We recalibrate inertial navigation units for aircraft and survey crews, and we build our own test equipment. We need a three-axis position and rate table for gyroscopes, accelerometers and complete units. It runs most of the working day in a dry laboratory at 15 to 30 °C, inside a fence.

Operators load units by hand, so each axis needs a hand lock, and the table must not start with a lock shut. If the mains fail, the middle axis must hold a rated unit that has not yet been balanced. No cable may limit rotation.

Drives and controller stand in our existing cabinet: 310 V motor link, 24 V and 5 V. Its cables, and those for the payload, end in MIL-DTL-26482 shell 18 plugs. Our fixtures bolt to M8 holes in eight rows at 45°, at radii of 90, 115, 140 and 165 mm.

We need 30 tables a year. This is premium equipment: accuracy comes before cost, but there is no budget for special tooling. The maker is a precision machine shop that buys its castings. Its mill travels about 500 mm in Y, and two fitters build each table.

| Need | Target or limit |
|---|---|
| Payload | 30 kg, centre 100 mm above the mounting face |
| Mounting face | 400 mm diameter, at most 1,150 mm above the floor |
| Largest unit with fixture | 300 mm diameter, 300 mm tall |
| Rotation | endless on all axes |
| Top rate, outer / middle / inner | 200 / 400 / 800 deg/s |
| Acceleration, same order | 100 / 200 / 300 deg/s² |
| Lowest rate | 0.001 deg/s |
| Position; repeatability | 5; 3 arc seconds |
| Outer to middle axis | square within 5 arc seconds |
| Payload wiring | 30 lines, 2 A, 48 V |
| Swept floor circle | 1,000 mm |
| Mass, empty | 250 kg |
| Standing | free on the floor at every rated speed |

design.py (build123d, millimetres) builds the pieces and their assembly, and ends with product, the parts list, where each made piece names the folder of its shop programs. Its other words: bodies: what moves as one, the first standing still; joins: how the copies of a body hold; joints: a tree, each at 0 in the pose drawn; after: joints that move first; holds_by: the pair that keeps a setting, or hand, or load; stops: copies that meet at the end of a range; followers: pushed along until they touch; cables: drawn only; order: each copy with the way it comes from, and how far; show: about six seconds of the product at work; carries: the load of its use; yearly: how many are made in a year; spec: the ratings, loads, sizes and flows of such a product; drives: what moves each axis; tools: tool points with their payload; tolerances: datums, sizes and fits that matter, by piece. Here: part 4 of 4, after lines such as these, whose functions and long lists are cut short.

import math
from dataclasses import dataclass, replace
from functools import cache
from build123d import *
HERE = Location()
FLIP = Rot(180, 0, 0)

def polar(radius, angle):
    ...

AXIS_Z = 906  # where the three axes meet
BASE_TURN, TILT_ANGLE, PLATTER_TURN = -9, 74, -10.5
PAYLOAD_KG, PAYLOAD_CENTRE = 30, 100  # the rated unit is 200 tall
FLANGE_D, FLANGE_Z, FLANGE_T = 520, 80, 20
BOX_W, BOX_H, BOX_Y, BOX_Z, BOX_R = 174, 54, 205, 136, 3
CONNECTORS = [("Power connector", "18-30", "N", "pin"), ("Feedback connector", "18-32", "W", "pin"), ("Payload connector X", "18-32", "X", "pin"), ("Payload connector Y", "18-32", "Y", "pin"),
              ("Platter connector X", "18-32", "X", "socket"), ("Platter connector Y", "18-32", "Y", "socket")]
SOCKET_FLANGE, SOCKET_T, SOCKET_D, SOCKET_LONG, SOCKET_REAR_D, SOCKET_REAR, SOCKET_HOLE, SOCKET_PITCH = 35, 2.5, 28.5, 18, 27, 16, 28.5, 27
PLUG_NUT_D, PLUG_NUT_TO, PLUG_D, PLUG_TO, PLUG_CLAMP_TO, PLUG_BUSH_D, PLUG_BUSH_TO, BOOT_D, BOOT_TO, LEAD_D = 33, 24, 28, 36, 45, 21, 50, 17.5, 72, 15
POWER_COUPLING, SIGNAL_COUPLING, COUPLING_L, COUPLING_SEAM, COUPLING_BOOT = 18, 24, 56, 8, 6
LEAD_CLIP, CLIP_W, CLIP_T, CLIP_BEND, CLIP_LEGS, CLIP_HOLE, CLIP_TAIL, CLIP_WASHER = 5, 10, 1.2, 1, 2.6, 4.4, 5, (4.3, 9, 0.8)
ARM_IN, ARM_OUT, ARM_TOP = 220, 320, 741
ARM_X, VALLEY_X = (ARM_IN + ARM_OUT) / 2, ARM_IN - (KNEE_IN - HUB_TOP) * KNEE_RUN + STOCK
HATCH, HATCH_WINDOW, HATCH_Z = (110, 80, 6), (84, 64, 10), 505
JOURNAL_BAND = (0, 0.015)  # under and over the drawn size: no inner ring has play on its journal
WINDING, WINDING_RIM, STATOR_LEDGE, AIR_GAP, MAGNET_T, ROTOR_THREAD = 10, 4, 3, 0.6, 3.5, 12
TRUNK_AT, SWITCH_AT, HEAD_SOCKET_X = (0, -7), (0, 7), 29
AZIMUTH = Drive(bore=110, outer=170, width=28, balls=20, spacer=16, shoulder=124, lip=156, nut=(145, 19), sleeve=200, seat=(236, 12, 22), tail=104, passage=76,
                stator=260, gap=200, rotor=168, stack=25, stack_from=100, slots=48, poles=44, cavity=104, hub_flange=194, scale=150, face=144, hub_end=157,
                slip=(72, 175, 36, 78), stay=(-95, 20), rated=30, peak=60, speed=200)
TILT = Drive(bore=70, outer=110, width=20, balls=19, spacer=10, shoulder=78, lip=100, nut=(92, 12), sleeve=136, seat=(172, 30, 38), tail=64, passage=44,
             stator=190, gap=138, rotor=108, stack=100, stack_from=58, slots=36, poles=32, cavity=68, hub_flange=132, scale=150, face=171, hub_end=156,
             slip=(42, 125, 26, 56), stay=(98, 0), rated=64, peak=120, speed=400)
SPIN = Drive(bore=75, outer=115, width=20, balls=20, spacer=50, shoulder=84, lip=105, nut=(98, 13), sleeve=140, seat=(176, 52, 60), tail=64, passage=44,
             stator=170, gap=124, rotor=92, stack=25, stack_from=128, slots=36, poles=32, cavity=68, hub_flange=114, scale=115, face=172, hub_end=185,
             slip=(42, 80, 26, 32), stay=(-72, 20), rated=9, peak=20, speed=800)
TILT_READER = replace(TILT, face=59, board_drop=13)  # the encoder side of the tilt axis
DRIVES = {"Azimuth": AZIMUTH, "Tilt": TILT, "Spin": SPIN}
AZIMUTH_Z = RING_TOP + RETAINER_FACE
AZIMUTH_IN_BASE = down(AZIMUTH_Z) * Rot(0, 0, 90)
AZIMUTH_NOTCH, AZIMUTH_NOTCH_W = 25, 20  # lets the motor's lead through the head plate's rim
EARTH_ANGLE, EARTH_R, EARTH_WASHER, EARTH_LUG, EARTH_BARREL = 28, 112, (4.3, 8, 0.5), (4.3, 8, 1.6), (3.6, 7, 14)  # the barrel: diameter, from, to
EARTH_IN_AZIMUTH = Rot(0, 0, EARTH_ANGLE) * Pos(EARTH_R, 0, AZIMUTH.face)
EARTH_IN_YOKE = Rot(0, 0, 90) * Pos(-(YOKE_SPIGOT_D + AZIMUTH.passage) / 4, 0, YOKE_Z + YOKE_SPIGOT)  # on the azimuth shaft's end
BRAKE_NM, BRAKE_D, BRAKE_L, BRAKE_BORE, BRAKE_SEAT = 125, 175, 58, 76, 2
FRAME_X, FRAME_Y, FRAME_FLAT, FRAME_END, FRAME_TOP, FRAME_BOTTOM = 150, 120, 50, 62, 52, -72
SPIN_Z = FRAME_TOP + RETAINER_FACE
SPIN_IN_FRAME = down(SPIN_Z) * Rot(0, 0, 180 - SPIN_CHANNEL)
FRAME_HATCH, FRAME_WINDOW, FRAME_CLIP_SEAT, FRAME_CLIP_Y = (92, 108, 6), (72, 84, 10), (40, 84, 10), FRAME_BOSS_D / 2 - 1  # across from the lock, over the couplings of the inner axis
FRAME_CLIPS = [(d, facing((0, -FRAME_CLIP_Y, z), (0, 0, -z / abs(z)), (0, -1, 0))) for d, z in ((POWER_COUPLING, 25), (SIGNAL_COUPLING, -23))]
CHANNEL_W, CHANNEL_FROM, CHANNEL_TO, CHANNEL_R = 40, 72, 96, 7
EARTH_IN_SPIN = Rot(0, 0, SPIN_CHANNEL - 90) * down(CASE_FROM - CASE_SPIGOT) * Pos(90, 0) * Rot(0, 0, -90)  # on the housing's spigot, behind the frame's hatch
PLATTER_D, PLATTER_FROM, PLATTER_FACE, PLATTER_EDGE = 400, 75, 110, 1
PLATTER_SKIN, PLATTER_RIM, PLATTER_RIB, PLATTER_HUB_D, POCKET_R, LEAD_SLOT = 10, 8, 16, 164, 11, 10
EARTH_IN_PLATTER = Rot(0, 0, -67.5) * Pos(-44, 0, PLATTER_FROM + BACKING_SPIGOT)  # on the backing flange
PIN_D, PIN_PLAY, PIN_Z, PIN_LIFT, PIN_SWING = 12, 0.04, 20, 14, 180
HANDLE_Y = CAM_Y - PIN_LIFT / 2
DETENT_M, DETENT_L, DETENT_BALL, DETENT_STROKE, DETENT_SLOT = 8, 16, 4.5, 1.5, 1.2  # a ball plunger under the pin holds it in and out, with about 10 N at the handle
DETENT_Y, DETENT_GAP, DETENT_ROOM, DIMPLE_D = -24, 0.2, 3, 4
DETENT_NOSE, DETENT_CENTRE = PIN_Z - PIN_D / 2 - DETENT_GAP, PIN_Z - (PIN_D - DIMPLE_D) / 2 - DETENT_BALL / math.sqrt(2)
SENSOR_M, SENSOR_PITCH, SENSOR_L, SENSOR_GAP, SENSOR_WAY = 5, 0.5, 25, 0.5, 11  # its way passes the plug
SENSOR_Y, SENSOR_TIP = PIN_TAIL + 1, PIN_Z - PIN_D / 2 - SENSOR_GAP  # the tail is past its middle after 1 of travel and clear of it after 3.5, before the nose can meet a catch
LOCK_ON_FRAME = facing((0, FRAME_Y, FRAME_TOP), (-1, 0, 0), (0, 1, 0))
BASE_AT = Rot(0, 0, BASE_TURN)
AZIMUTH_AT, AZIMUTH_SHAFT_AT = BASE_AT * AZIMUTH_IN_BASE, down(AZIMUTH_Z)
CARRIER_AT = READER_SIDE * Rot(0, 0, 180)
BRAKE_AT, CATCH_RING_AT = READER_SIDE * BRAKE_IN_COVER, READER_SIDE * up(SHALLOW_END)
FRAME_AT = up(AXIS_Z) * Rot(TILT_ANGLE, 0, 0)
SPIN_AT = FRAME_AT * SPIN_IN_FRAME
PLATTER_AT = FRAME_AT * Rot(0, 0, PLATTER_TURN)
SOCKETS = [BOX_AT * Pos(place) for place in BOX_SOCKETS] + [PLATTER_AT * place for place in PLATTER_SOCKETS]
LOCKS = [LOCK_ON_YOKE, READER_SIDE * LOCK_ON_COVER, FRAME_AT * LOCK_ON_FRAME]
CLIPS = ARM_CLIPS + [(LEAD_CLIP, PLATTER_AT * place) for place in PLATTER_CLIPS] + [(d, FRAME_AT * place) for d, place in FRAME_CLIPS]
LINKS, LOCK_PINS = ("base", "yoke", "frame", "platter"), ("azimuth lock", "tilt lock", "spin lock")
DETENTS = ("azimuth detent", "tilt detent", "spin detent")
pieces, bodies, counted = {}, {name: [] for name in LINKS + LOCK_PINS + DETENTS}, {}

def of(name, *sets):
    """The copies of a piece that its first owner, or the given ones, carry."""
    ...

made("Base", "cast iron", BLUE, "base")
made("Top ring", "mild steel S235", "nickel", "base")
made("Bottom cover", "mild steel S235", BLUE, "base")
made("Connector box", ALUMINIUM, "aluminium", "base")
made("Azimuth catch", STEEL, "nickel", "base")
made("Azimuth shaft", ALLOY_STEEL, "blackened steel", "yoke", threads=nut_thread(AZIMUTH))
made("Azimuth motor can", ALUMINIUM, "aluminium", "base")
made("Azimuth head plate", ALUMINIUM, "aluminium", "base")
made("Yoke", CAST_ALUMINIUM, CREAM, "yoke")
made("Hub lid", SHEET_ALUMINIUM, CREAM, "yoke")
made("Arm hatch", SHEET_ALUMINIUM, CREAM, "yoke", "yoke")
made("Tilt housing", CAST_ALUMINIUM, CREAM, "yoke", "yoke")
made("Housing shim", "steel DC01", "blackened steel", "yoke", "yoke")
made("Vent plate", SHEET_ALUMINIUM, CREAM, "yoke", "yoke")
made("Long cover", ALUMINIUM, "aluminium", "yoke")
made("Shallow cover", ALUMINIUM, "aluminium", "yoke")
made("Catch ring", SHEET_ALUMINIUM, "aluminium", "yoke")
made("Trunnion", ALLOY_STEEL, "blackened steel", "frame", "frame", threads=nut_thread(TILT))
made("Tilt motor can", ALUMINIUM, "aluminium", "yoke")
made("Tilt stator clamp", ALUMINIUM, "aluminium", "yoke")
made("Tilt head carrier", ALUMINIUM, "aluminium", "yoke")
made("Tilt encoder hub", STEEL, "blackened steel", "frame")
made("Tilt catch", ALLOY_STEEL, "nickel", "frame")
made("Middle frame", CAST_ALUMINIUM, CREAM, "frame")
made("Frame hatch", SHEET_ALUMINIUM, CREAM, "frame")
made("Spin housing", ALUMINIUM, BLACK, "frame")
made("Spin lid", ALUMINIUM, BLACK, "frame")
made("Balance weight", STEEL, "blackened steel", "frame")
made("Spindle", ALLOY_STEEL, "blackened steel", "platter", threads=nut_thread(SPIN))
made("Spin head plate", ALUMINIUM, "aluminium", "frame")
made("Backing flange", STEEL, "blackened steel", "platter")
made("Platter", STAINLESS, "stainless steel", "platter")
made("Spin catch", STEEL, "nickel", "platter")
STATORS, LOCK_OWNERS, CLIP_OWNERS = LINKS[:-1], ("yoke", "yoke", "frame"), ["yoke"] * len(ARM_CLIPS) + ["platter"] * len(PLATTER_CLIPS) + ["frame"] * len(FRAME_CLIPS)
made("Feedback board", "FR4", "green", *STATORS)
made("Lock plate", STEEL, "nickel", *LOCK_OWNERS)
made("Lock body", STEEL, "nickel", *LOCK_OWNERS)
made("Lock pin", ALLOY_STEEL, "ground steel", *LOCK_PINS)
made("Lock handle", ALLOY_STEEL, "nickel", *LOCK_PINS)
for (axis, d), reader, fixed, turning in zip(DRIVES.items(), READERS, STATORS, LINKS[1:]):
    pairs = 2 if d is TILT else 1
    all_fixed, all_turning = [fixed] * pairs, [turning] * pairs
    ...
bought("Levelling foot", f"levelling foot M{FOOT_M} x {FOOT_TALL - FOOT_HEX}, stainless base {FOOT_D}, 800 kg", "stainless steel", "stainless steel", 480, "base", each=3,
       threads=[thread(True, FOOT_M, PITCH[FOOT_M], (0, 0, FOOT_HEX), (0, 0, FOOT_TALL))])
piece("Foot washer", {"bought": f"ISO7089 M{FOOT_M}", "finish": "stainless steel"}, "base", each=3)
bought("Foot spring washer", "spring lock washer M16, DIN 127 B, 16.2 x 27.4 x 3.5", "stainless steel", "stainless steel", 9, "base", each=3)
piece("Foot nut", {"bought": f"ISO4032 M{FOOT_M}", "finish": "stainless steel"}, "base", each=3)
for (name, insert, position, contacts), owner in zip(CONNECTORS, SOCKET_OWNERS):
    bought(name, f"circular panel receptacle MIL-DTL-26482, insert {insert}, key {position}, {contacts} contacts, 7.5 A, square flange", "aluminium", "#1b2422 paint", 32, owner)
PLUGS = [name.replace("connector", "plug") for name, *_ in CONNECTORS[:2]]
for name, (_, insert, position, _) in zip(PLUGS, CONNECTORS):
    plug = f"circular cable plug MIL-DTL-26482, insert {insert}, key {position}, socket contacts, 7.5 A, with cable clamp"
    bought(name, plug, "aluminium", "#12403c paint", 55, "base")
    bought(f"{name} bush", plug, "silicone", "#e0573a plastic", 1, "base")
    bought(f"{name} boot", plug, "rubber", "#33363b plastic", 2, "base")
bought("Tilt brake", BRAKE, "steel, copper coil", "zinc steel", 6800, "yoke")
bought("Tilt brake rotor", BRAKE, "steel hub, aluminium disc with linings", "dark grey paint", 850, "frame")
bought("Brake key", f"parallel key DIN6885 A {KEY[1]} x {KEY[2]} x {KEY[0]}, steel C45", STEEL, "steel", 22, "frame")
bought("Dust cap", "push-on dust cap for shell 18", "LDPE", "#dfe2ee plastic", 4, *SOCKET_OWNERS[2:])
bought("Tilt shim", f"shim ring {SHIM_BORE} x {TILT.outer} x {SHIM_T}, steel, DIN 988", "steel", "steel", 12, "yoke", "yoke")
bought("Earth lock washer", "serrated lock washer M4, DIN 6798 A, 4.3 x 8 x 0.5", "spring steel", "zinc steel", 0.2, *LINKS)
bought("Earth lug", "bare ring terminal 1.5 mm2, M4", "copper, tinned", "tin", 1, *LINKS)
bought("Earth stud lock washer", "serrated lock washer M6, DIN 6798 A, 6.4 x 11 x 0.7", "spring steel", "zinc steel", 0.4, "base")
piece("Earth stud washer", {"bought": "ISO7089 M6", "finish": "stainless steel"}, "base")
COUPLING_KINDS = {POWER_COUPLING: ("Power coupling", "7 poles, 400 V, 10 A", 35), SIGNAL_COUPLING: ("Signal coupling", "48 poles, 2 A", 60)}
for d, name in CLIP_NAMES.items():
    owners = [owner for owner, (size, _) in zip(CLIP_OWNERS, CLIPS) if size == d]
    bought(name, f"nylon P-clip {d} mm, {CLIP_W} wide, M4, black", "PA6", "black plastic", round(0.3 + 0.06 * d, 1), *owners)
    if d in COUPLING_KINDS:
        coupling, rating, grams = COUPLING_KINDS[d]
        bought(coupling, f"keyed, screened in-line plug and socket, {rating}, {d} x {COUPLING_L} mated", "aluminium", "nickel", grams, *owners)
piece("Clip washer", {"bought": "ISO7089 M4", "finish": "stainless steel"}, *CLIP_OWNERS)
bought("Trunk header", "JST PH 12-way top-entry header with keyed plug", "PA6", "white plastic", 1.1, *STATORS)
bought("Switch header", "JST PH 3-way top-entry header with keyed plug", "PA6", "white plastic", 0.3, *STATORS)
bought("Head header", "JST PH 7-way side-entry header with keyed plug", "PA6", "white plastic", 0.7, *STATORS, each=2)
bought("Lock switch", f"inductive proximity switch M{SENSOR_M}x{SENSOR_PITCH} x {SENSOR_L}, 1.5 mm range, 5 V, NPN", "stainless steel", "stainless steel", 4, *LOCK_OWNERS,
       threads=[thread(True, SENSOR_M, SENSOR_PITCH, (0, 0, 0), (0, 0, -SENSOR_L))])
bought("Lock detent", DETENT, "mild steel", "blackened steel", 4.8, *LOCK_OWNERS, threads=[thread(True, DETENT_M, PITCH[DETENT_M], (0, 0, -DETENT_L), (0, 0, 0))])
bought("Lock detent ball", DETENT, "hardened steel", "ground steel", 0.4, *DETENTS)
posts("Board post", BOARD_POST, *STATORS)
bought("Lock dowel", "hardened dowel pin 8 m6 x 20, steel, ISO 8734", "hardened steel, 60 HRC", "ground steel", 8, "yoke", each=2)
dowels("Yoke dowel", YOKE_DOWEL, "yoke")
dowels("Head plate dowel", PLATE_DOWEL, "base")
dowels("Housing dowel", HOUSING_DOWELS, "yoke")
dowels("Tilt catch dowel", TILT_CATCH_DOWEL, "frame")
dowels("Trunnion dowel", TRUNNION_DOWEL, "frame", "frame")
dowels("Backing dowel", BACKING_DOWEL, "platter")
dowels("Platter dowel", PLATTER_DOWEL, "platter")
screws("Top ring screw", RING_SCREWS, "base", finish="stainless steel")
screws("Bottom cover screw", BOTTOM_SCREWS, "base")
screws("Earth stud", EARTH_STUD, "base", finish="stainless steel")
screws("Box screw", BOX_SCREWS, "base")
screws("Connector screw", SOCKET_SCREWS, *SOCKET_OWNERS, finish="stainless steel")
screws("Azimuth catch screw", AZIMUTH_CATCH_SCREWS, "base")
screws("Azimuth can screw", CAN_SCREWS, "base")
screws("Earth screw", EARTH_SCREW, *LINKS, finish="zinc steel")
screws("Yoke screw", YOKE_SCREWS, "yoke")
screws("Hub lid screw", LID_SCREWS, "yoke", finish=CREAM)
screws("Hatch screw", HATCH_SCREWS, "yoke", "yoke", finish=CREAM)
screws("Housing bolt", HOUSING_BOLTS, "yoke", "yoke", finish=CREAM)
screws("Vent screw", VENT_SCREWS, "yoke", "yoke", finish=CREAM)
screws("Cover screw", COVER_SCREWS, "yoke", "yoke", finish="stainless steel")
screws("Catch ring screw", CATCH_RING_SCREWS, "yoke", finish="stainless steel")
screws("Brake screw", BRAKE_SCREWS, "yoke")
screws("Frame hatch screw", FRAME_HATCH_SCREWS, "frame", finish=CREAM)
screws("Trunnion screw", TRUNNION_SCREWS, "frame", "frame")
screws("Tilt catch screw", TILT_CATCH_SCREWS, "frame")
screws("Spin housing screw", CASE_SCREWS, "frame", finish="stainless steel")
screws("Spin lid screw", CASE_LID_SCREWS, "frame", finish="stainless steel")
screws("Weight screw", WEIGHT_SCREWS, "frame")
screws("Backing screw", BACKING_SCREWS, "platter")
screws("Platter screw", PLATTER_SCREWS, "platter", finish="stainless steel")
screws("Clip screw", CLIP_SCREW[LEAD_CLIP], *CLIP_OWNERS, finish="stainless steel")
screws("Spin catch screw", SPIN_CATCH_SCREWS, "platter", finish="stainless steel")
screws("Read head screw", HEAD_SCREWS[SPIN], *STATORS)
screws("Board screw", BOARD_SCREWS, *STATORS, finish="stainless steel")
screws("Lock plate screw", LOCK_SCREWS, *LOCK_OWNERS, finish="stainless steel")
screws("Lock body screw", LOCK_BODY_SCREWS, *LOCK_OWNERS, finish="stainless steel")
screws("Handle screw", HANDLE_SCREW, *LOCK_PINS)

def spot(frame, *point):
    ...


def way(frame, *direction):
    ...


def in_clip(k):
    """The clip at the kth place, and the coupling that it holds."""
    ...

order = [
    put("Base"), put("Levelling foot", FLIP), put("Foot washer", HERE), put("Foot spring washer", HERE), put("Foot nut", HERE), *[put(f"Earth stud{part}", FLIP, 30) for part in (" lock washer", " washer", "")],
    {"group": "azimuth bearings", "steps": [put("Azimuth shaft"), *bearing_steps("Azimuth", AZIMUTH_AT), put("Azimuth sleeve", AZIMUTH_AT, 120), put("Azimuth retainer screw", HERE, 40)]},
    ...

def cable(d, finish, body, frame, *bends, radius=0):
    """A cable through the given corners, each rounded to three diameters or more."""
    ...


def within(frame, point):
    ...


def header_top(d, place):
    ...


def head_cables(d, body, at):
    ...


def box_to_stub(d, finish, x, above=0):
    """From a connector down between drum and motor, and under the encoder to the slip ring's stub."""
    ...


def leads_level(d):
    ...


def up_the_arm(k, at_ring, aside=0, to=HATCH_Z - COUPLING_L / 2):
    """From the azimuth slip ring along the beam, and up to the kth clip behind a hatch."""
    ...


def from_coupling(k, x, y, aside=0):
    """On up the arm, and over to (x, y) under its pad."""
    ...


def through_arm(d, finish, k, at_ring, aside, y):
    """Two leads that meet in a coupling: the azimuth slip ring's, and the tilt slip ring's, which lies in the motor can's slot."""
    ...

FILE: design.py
def into_lug(at, run):
    return [within(at, (EARTH_BARREL[2] + x, 0, EARTH_BARREL[0] / 2)) for x in (run, 0)]


def up_to_lug(at, level):
    over, lug = into_lug(at, 10)
    return (*over[:2], level), over, lug


def at_coupling(k, side, above=0):
    """Out of one end of a coupling behind the frame's hatch."""
    d, place = FRAME_CLIPS[k]
    return [(side * x, -FRAME_CLIP_Y - CLIP_T - d / 2, place.position.Z + above) for x in (COUPLING_L / 2, COUPLING_L / 2 + 14)]


def from_tilt_ring(d, finish, z, k, above=0):
    """Out of the trunnion, and round the frame's chamber to a coupling."""
    end, bend = at_coupling(k, 1, above)
    return cable(d, finish, "frame", FRAME_AT, (ARM_IN + TILT.hub_end - TILT.slip[1], 0, z), (FRAME_WAY_X, 0, z), (FRAME_WAY_X, -FRAME_END + 6, (z + end[2]) / 2), bend, end)


POWER, SIGNAL, PAYLOAD, BRAID, EARTH = "#d9701e plastic", "#6a45a8 plastic", "#8d9196 plastic", "#2e3238 plastic", "green-yellow plastic"
BASE_WAY_R, ARM_WAY_X, FRAME_WAY_X, CHANNEL_X = 155, ARM_X + 15, 105, -(SPIN.stator / 2 + CHANNEL_TO) / 2
SLIP_TOP, SPIN_SLIP_TOP = AZIMUTH_Z - AZIMUTH.hub_end + AZIMUTH.slip[1], SPIN_Z - SPIN.hub_end + SPIN.slip[1]
SWITCH_TAIL = (0, SENSOR_Y, SENSOR_TIP - SENSOR_L)
SPIN_LEVEL, PLATTER_LEVEL = SPIN_Z - leads_level(SPIN), PLATTER_FACE - PLATTER_SKIN - CLIP_T - LEAD_CLIP / 2
azimuth_trunk, spin_trunk, spin_switch = within(AZIMUTH_IN_BASE, header_top(AZIMUTH, TRUNK_AT)), within(SPIN_IN_FRAME, header_top(SPIN, TRUNK_AT)), within(SPIN_IN_FRAME, header_top(SPIN, SWITCH_AT))
azimuth_switch = header_top(AZIMUTH, SWITCH_AT)
tilt_trunk, tilt_switch = within(CARRIER_AT, header_top(TILT_READER, TRUNK_AT)), within(CARRIER_AT, header_top(TILT_READER, SWITCH_AT))
brake_lead, motor_lead = within(BRAKE_AT, (*polar(BRAKE_D / 2, 105), BRAKE_L - 6)), ARM_IN + TILT.stack_from - WINDING / 2
hub_switch, cover_switch, frame_switch = within(LOCKS[0], SWITCH_TAIL), within(LOCKS[1], SWITCH_TAIL), within(LOCK_ON_FRAME, SWITCH_TAIL)

# Supply. The cabinet (220 V, 3 kW) holds the breaker, the controller, three servo drives that limit their motors' current, the contactor, a 24 V supply, the safety relay and the stop button.
#   The stop button, a lock that is not withdrawn, a hot winding, overspeed or a following error stops the axes by their motors, closes the tilt brake, and only then cuts the drives.
#   The table runs inside a fence, as its turning yoke asks; an open gate acts on the safety relay as the stop button does.
#   If the mains fail, the brake's springs close it. It lifts only once all three locks are withdrawn and the tilt motor bears the load, so that the tilt pin is shut and drawn unloaded.
# 310 V link, from the drives through the power connector (7.5 A a contact); each motor has three phases, a thermistor pair and a screen:
#   azimuth motor, 4 A peak: straight from the connector
#   tilt motor, 7 A peak: azimuth slip ring, right arm
#   spin motor, 3 A peak: azimuth slip ring, right arm, tilt slip ring, trunnion
#   the protective earth, 1.5 mm2, goes through the slip rings too, to a screw of its own on each of the four links; a second one from the site goes to the stud under the base
# 24 V, 1.7 A, from the tilt drive's brake output through the safety relay, with a varistor across the coil: power connector, azimuth slip ring, left arm, tilt brake
# 5 V, 1.6 A, from the encoder interface (set to 5.2 V for the drop in the leads) through the feedback connector, to one fused board an axis (0.5 A each):
#   azimuth board: straight from the connector; tilt board: azimuth slip ring, left arm; spin board: both slip rings
#   each board feeds two BiSS-C read heads, each on its own clock and data pair, and the switch of its lock; the azimuth lock's comes down through the azimuth slip ring
# Payload: 30 lines of 2 A and 48 V, fused at the user's supply, from the two capped connectors through all three slip rings to the two on the platter.
# Every screen has a circuit of its own in the slip rings, between its lines and their neighbours, and is earthed in the cabinet.
# Circuits: spin ring 32 (payload, screen, earth); tilt ring 50 of 56 (6 more for the spin motor, 12 for its board);
#   azimuth ring 73 of 78 (6 more for the tilt motor, 12 for its board, 2 for the brake, 3 for the azimuth lock's switch).
# The two power couplings in the right arm face opposite ways, so that they can't be crossed. Each run is drawn as one cable, without its service loop
cables = [
    cable(LEAD_D, BRAID, "base", SOCKETS[0], (0, 0, PLUG_CLAMP_TO), (0, 0, 95), (6, -42, 135)),
    cable(LEAD_D, BRAID, "base", SOCKETS[1], (0, 0, PLUG_CLAMP_TO), (0, 0, 95), (22, -42, 130)),
    cable(6, POWER, "base", BASE_AT, (-66, SOCKET_REAR - BOX_Y, BOX_Z - 2.5), (-66, -142, BOX_Z - 2.5), (*polar(AZIMUTH.stator / 2 - WINDING_RIM, 270 - AZIMUTH_NOTCH), BOX_Z - 2.5)),
    box_to_stub(7, POWER, -55), box_to_stub(6, SIGNAL, -16, 5), box_to_stub(5, PAYLOAD, 20), box_to_stub(5, PAYLOAD, 60, 5),
    cable(5, SIGNAL, "base", BASE_AT, (-26, SOCKET_REAR - BOX_Y, BOX_Z - 3), (-26, -153, BOX_Z - 3), (-26, -153, FLANGE_Z + 4), (*azimuth_trunk[:2], FLANGE_Z + 4), azimuth_trunk),
    cable(3, EARTH, "base", BASE_AT, (-60, SOCKET_REAR - BOX_Y, BOX_Z - 9), (-60, -152, BOX_Z - 9), *into_lug(AZIMUTH_IN_BASE * EARTH_IN_AZIMUTH, 18)),
    cable(3, SIGNAL, "base", AZIMUTH_AT, *[(x, y, leads_level(AZIMUTH)) for x, y in ((13, 13), (24, azimuth_switch[1]), azimuth_switch[:2])], azimuth_switch),
    *head_cables(AZIMUTH, "base", AZIMUTH_AT),

    cable(6, POWER, "yoke", HERE, *up_the_arm(0, 22)),
    cable(6, POWER, "yoke", HERE, *from_coupling(0, motor_lead, 0), (motor_lead, 0, AXIS_Z - TILT.stator / 2 + WINDING_RIM)),
    *through_arm(6, POWER, 1, -22, 0, -9), *through_arm(7, PAYLOAD, 2, -8, -3.5, 0), *through_arm(5, SIGNAL, 2, 6, 4, 9),
    cable(4, POWER, "yoke", HERE, *up_the_arm(3, 14)),
    cable(4, POWER, "yoke", HERE, *from_coupling(3, -ARM_WAY_X, brake_lead[1]), (-ARM_WAY_X, brake_lead[1], AXIS_Z - 135), (*brake_lead[:2], AXIS_Z - 100), brake_lead),
    cable(5, SIGNAL, "yoke", HERE, *up_the_arm(4, -14, to=HATCH_Z + COUPLING_L), (-ARM_WAY_X, -30, ARM_TOP - 60), (-ARM_WAY_X, -30, AXIS_Z - 150),
          (tilt_trunk[0] - 16, -30, AXIS_Z - 104), (tilt_trunk[0] - 16, *tilt_trunk[1:]), tilt_trunk),
    cable(3, SIGNAL, "yoke", HERE, hub_switch, (0, 24, hub_switch[2]), (0, 24, SLIP_TOP)),
    cable(3, SIGNAL, "yoke", HERE, cover_switch, (cover_switch[0] + 12, *cover_switch[1:]), (tilt_switch[0] - 12, *tilt_switch[1:]), tilt_switch),
    cable(3, EARTH, "yoke", HERE, *up_to_lug(EARTH_IN_YOKE, SLIP_TOP)),
    *head_cables(TILT_READER, "yoke", CARRIER_AT),

    from_tilt_ring(6, POWER, 12, 0), from_tilt_ring(5, SIGNAL, 0, 1, 4), from_tilt_ring(7, PAYLOAD, -10, 1, -3.5),
    cable(6, POWER, "frame", FRAME_AT, *at_coupling(0, -1, 2), (-72, -66, 0), (-70, -62, -38), (-56, -49, -56), (-56, -49, SPIN_Z - SPIN.stack_from + WINDING)),

    cable(3, EARTH, "frame", FRAME_AT, *at_coupling(0, -1, -4), (-48, -82, 5), (-44, -82, -45), *into_lug(SPIN_IN_FRAME * EARTH_IN_SPIN, 10)),
    cable(7, PAYLOAD, "frame", FRAME_AT, *at_coupling(1, -1, -3.5), (-100, -60, -34), (CHANNEL_X, 0, -34), (CHANNEL_X, 0, SPIN_LEVEL), (-SPIN.slip[2] / 2, 0, SPIN_LEVEL)),
    cable(5, SIGNAL, "frame", FRAME_AT, *at_coupling(1, -1, 4), (-100, -60, -24), (CHANNEL_X, 12, -24), (CHANNEL_X, 12, SPIN_LEVEL - 2.5), (*spin_trunk[:2], SPIN_LEVEL - 2.5), spin_trunk),
    cable(3, SIGNAL, "frame", FRAME_AT, frame_switch, (0, 97, frame_switch[2]), (0, 97, -45), (-60, 75, -45), (CHANNEL_X, 17.5, -45),
          *[(x, y, SPIN_LEVEL + 4) for x, y in ((CHANNEL_X, 17.5), spin_switch[:2])], spin_switch),
    *head_cables(SPIN, "frame", SPIN_AT),

    cable(3, EARTH, "platter", PLATTER_AT, *up_to_lug(EARTH_IN_PLATTER, SPIN_SLIP_TOP)),
    *[cable(LEAD_CLIP, PAYLOAD, "platter", PLATTER_AT * Rot(0, 0, a), (7, 0, SPIN_SLIP_TOP), (7, 0, PLATTER_LEVEL), (176 - SOCKET_REAR_D / 2, 0, PLATTER_LEVEL)) for a in (22.5, 202.5)],
]

LOCKED_AT = [{"azimuth": BASE_TURN}, {"tilt": -TILT_ANGLE}, {"spin": -PLATTER_TURN}]  # where each pin faces its catch
BALL_OUT = DETENT_CENTRE + DETENT_BALL / 2 - DETENT_NOSE  # how far the ball stands out of its sleeve, in a dimple

product = {
    "name": "Three-axis inertial navigation test table",
    "yearly": 30,
    "pieces": pieces,
    "bodies": bodies,
    "joins": [
        ["Azimuth stator-1", "Azimuth motor can-1", "glue"], ["Tilt stator-1", "Tilt motor can-1", "glue"], ["Spin stator-1", "Spin housing-1", "glue"],
        # the dowels and the key are driven into their seats and shut in by the next piece; they are drawn at the seat's size
        *[[dowel, host, "press"] for name, hosts in (("Yoke dowel", ["Azimuth shaft-1"]), ("Housing dowel", ["Yoke-1"]), ("Trunnion dowel", ["Middle frame-1"] * 2), ("Backing dowel", ["Spindle-1"]),
                                                     ("Platter dowel", ["Backing flange-1"]), ("Azimuth hub dowel", ["Azimuth shaft-1"]), ("Tilt hub dowel", of("Trunnion", 0, 1)), ("Spin hub dowel", ["Spindle-1"]),
                                                     ("Head plate dowel", ["Azimuth motor can-1"]), ("Tilt catch dowel", ["Tilt encoder hub-1"]), ("Brake key", ["Tilt catch-1"]), ("Lock dowel", ["Shallow cover-1"]))
          for k, host in enumerate(hosts) for dowel in of(name, k)],
        *[[header, f"Feedback board-{k + 1}", "solder"] for k in range(3) for header in of("Trunk header", k) + of("Switch header", k) + of("Head header", k)],
        *[[f"Dust cap-{k + 1}", f"{name}-1", "press"] for k, (name, *_) in enumerate(CONNECTORS[2:])],  # soft caps, tight as sold, drawn at the shell's size
        *[[f"{plug}-1", f"{name}-1", "clamp"] for plug, (name, *_) in zip(PLUGS, CONNECTORS)],
        *[[*in_clip(k), "clamp"] for k, (d, _) in enumerate(CLIPS) if d in COUPLING_KINDS],
    ],
    "joints": [
        {"name": "azimuth", "type": "hinge", "on": "base", "moves": "yoke", "at": [0, 0, AZIMUTH_Z], "axis": [0, 0, 1]},
        {"name": "tilt", "type": "hinge", "on": "yoke", "moves": "frame", "at": [0, 0, AXIS_Z], "axis": [1, 0, 0]},
        {"name": "spin", "type": "hinge", "on": "frame", "moves": "platter", "at": [0, 0, AXIS_Z], "axis": way(FRAME_AT)},
        *[{"name": pin, "type": "screw", "on": owner, "moves": pin, "at": spot(at, 0, HANDLE_Y, PIN_Z), "axis": way(at, 0, 1, 0), "pitch": PIN_LIFT * 360 / PIN_SWING, "range": [0, PIN_SWING],
           "after": after, "holds_by": [f"Lock detent ball-{k + 1}", f"Lock pin-{k + 1}"]} for k, (pin, owner, at, after) in enumerate(zip(LOCK_PINS, LOCK_OWNERS, LOCKS, LOCKED_AT))],
        *[{"name": ball, "type": "slide", "on": owner, "moves": ball, "at": spot(at, 0, DETENT_Y, DETENT_CENTRE), "axis": way(at * FLIP), "range": [round(BALL_OUT - DETENT_STROKE, 2), round(BALL_OUT, 2)]}
          for ball, owner, at in zip(DETENTS, LOCK_OWNERS, LOCKS)],
    ],
    "followers": [{"joint": ball, "between": [f"Lock detent ball-{k + 1}", f"Lock pin-{k + 1}"], "toward": -1} for k, ball in enumerate(DETENTS)],
    "stops": [{"joint": pin, "at": at, "between": [f"Lock handle-{k + 1}", f"Lock body-{k + 1}"]} for k, pin in enumerate(LOCK_PINS) for at in (0, PIN_SWING)],
    "drives": [{"joint": axis.lower(), "by": [f"{axis} stator-1", f"{axis} rotor-1"], "rated": d.rated, "peak": d.peak, "speed": d.speed, "brake": d is TILT} for axis, d in DRIVES.items()],
    # the centre of the rated payload, which asks 62 N m of the tilt motor with the platter upright until its counterweights are on
    "tools": [{"on": "Platter-1", "at": spot(PLATTER_AT, 0, 0, PLATTER_FACE + PAYLOAD_CENTRE), "payload_kg": PAYLOAD_KG}],
    "tolerances": {name: {"datums": [[(d.bore + d.shoulder) / 4, 0, 0], [d.bore / 2, 0, d.width / 2]], "features": [{"at": [d.bore / 2, 0, d.width / 2], "size": JOURNAL_BAND, "ra": 0.4}]}
                   for name, d in (("Azimuth shaft", AZIMUTH), ("Trunnion", TILT), ("Spindle", SPIN))},  # each shaft is measured from its shoulder and journal
    "cables": cables,
    "order": order,
    "show": [
        {"move": {"tilt": -TILT_ANGLE}, "seconds": 1},
        {"move": {"spin": 360}, "seconds": 1},
        {"move": {"tilt": 180 - TILT_ANGLE, "azimuth": 90}, "seconds": 1.8},
        {"move": {"azimuth": 360, "tilt": 360, "spin": 630}, "seconds": 3},
    ],
    "carries": [{"on": ["Platter-1"], "newtons": round(PAYLOAD_KG * 9.81)}],
    "spec": {"grams": 200000, "size": [814, None, None]},
}
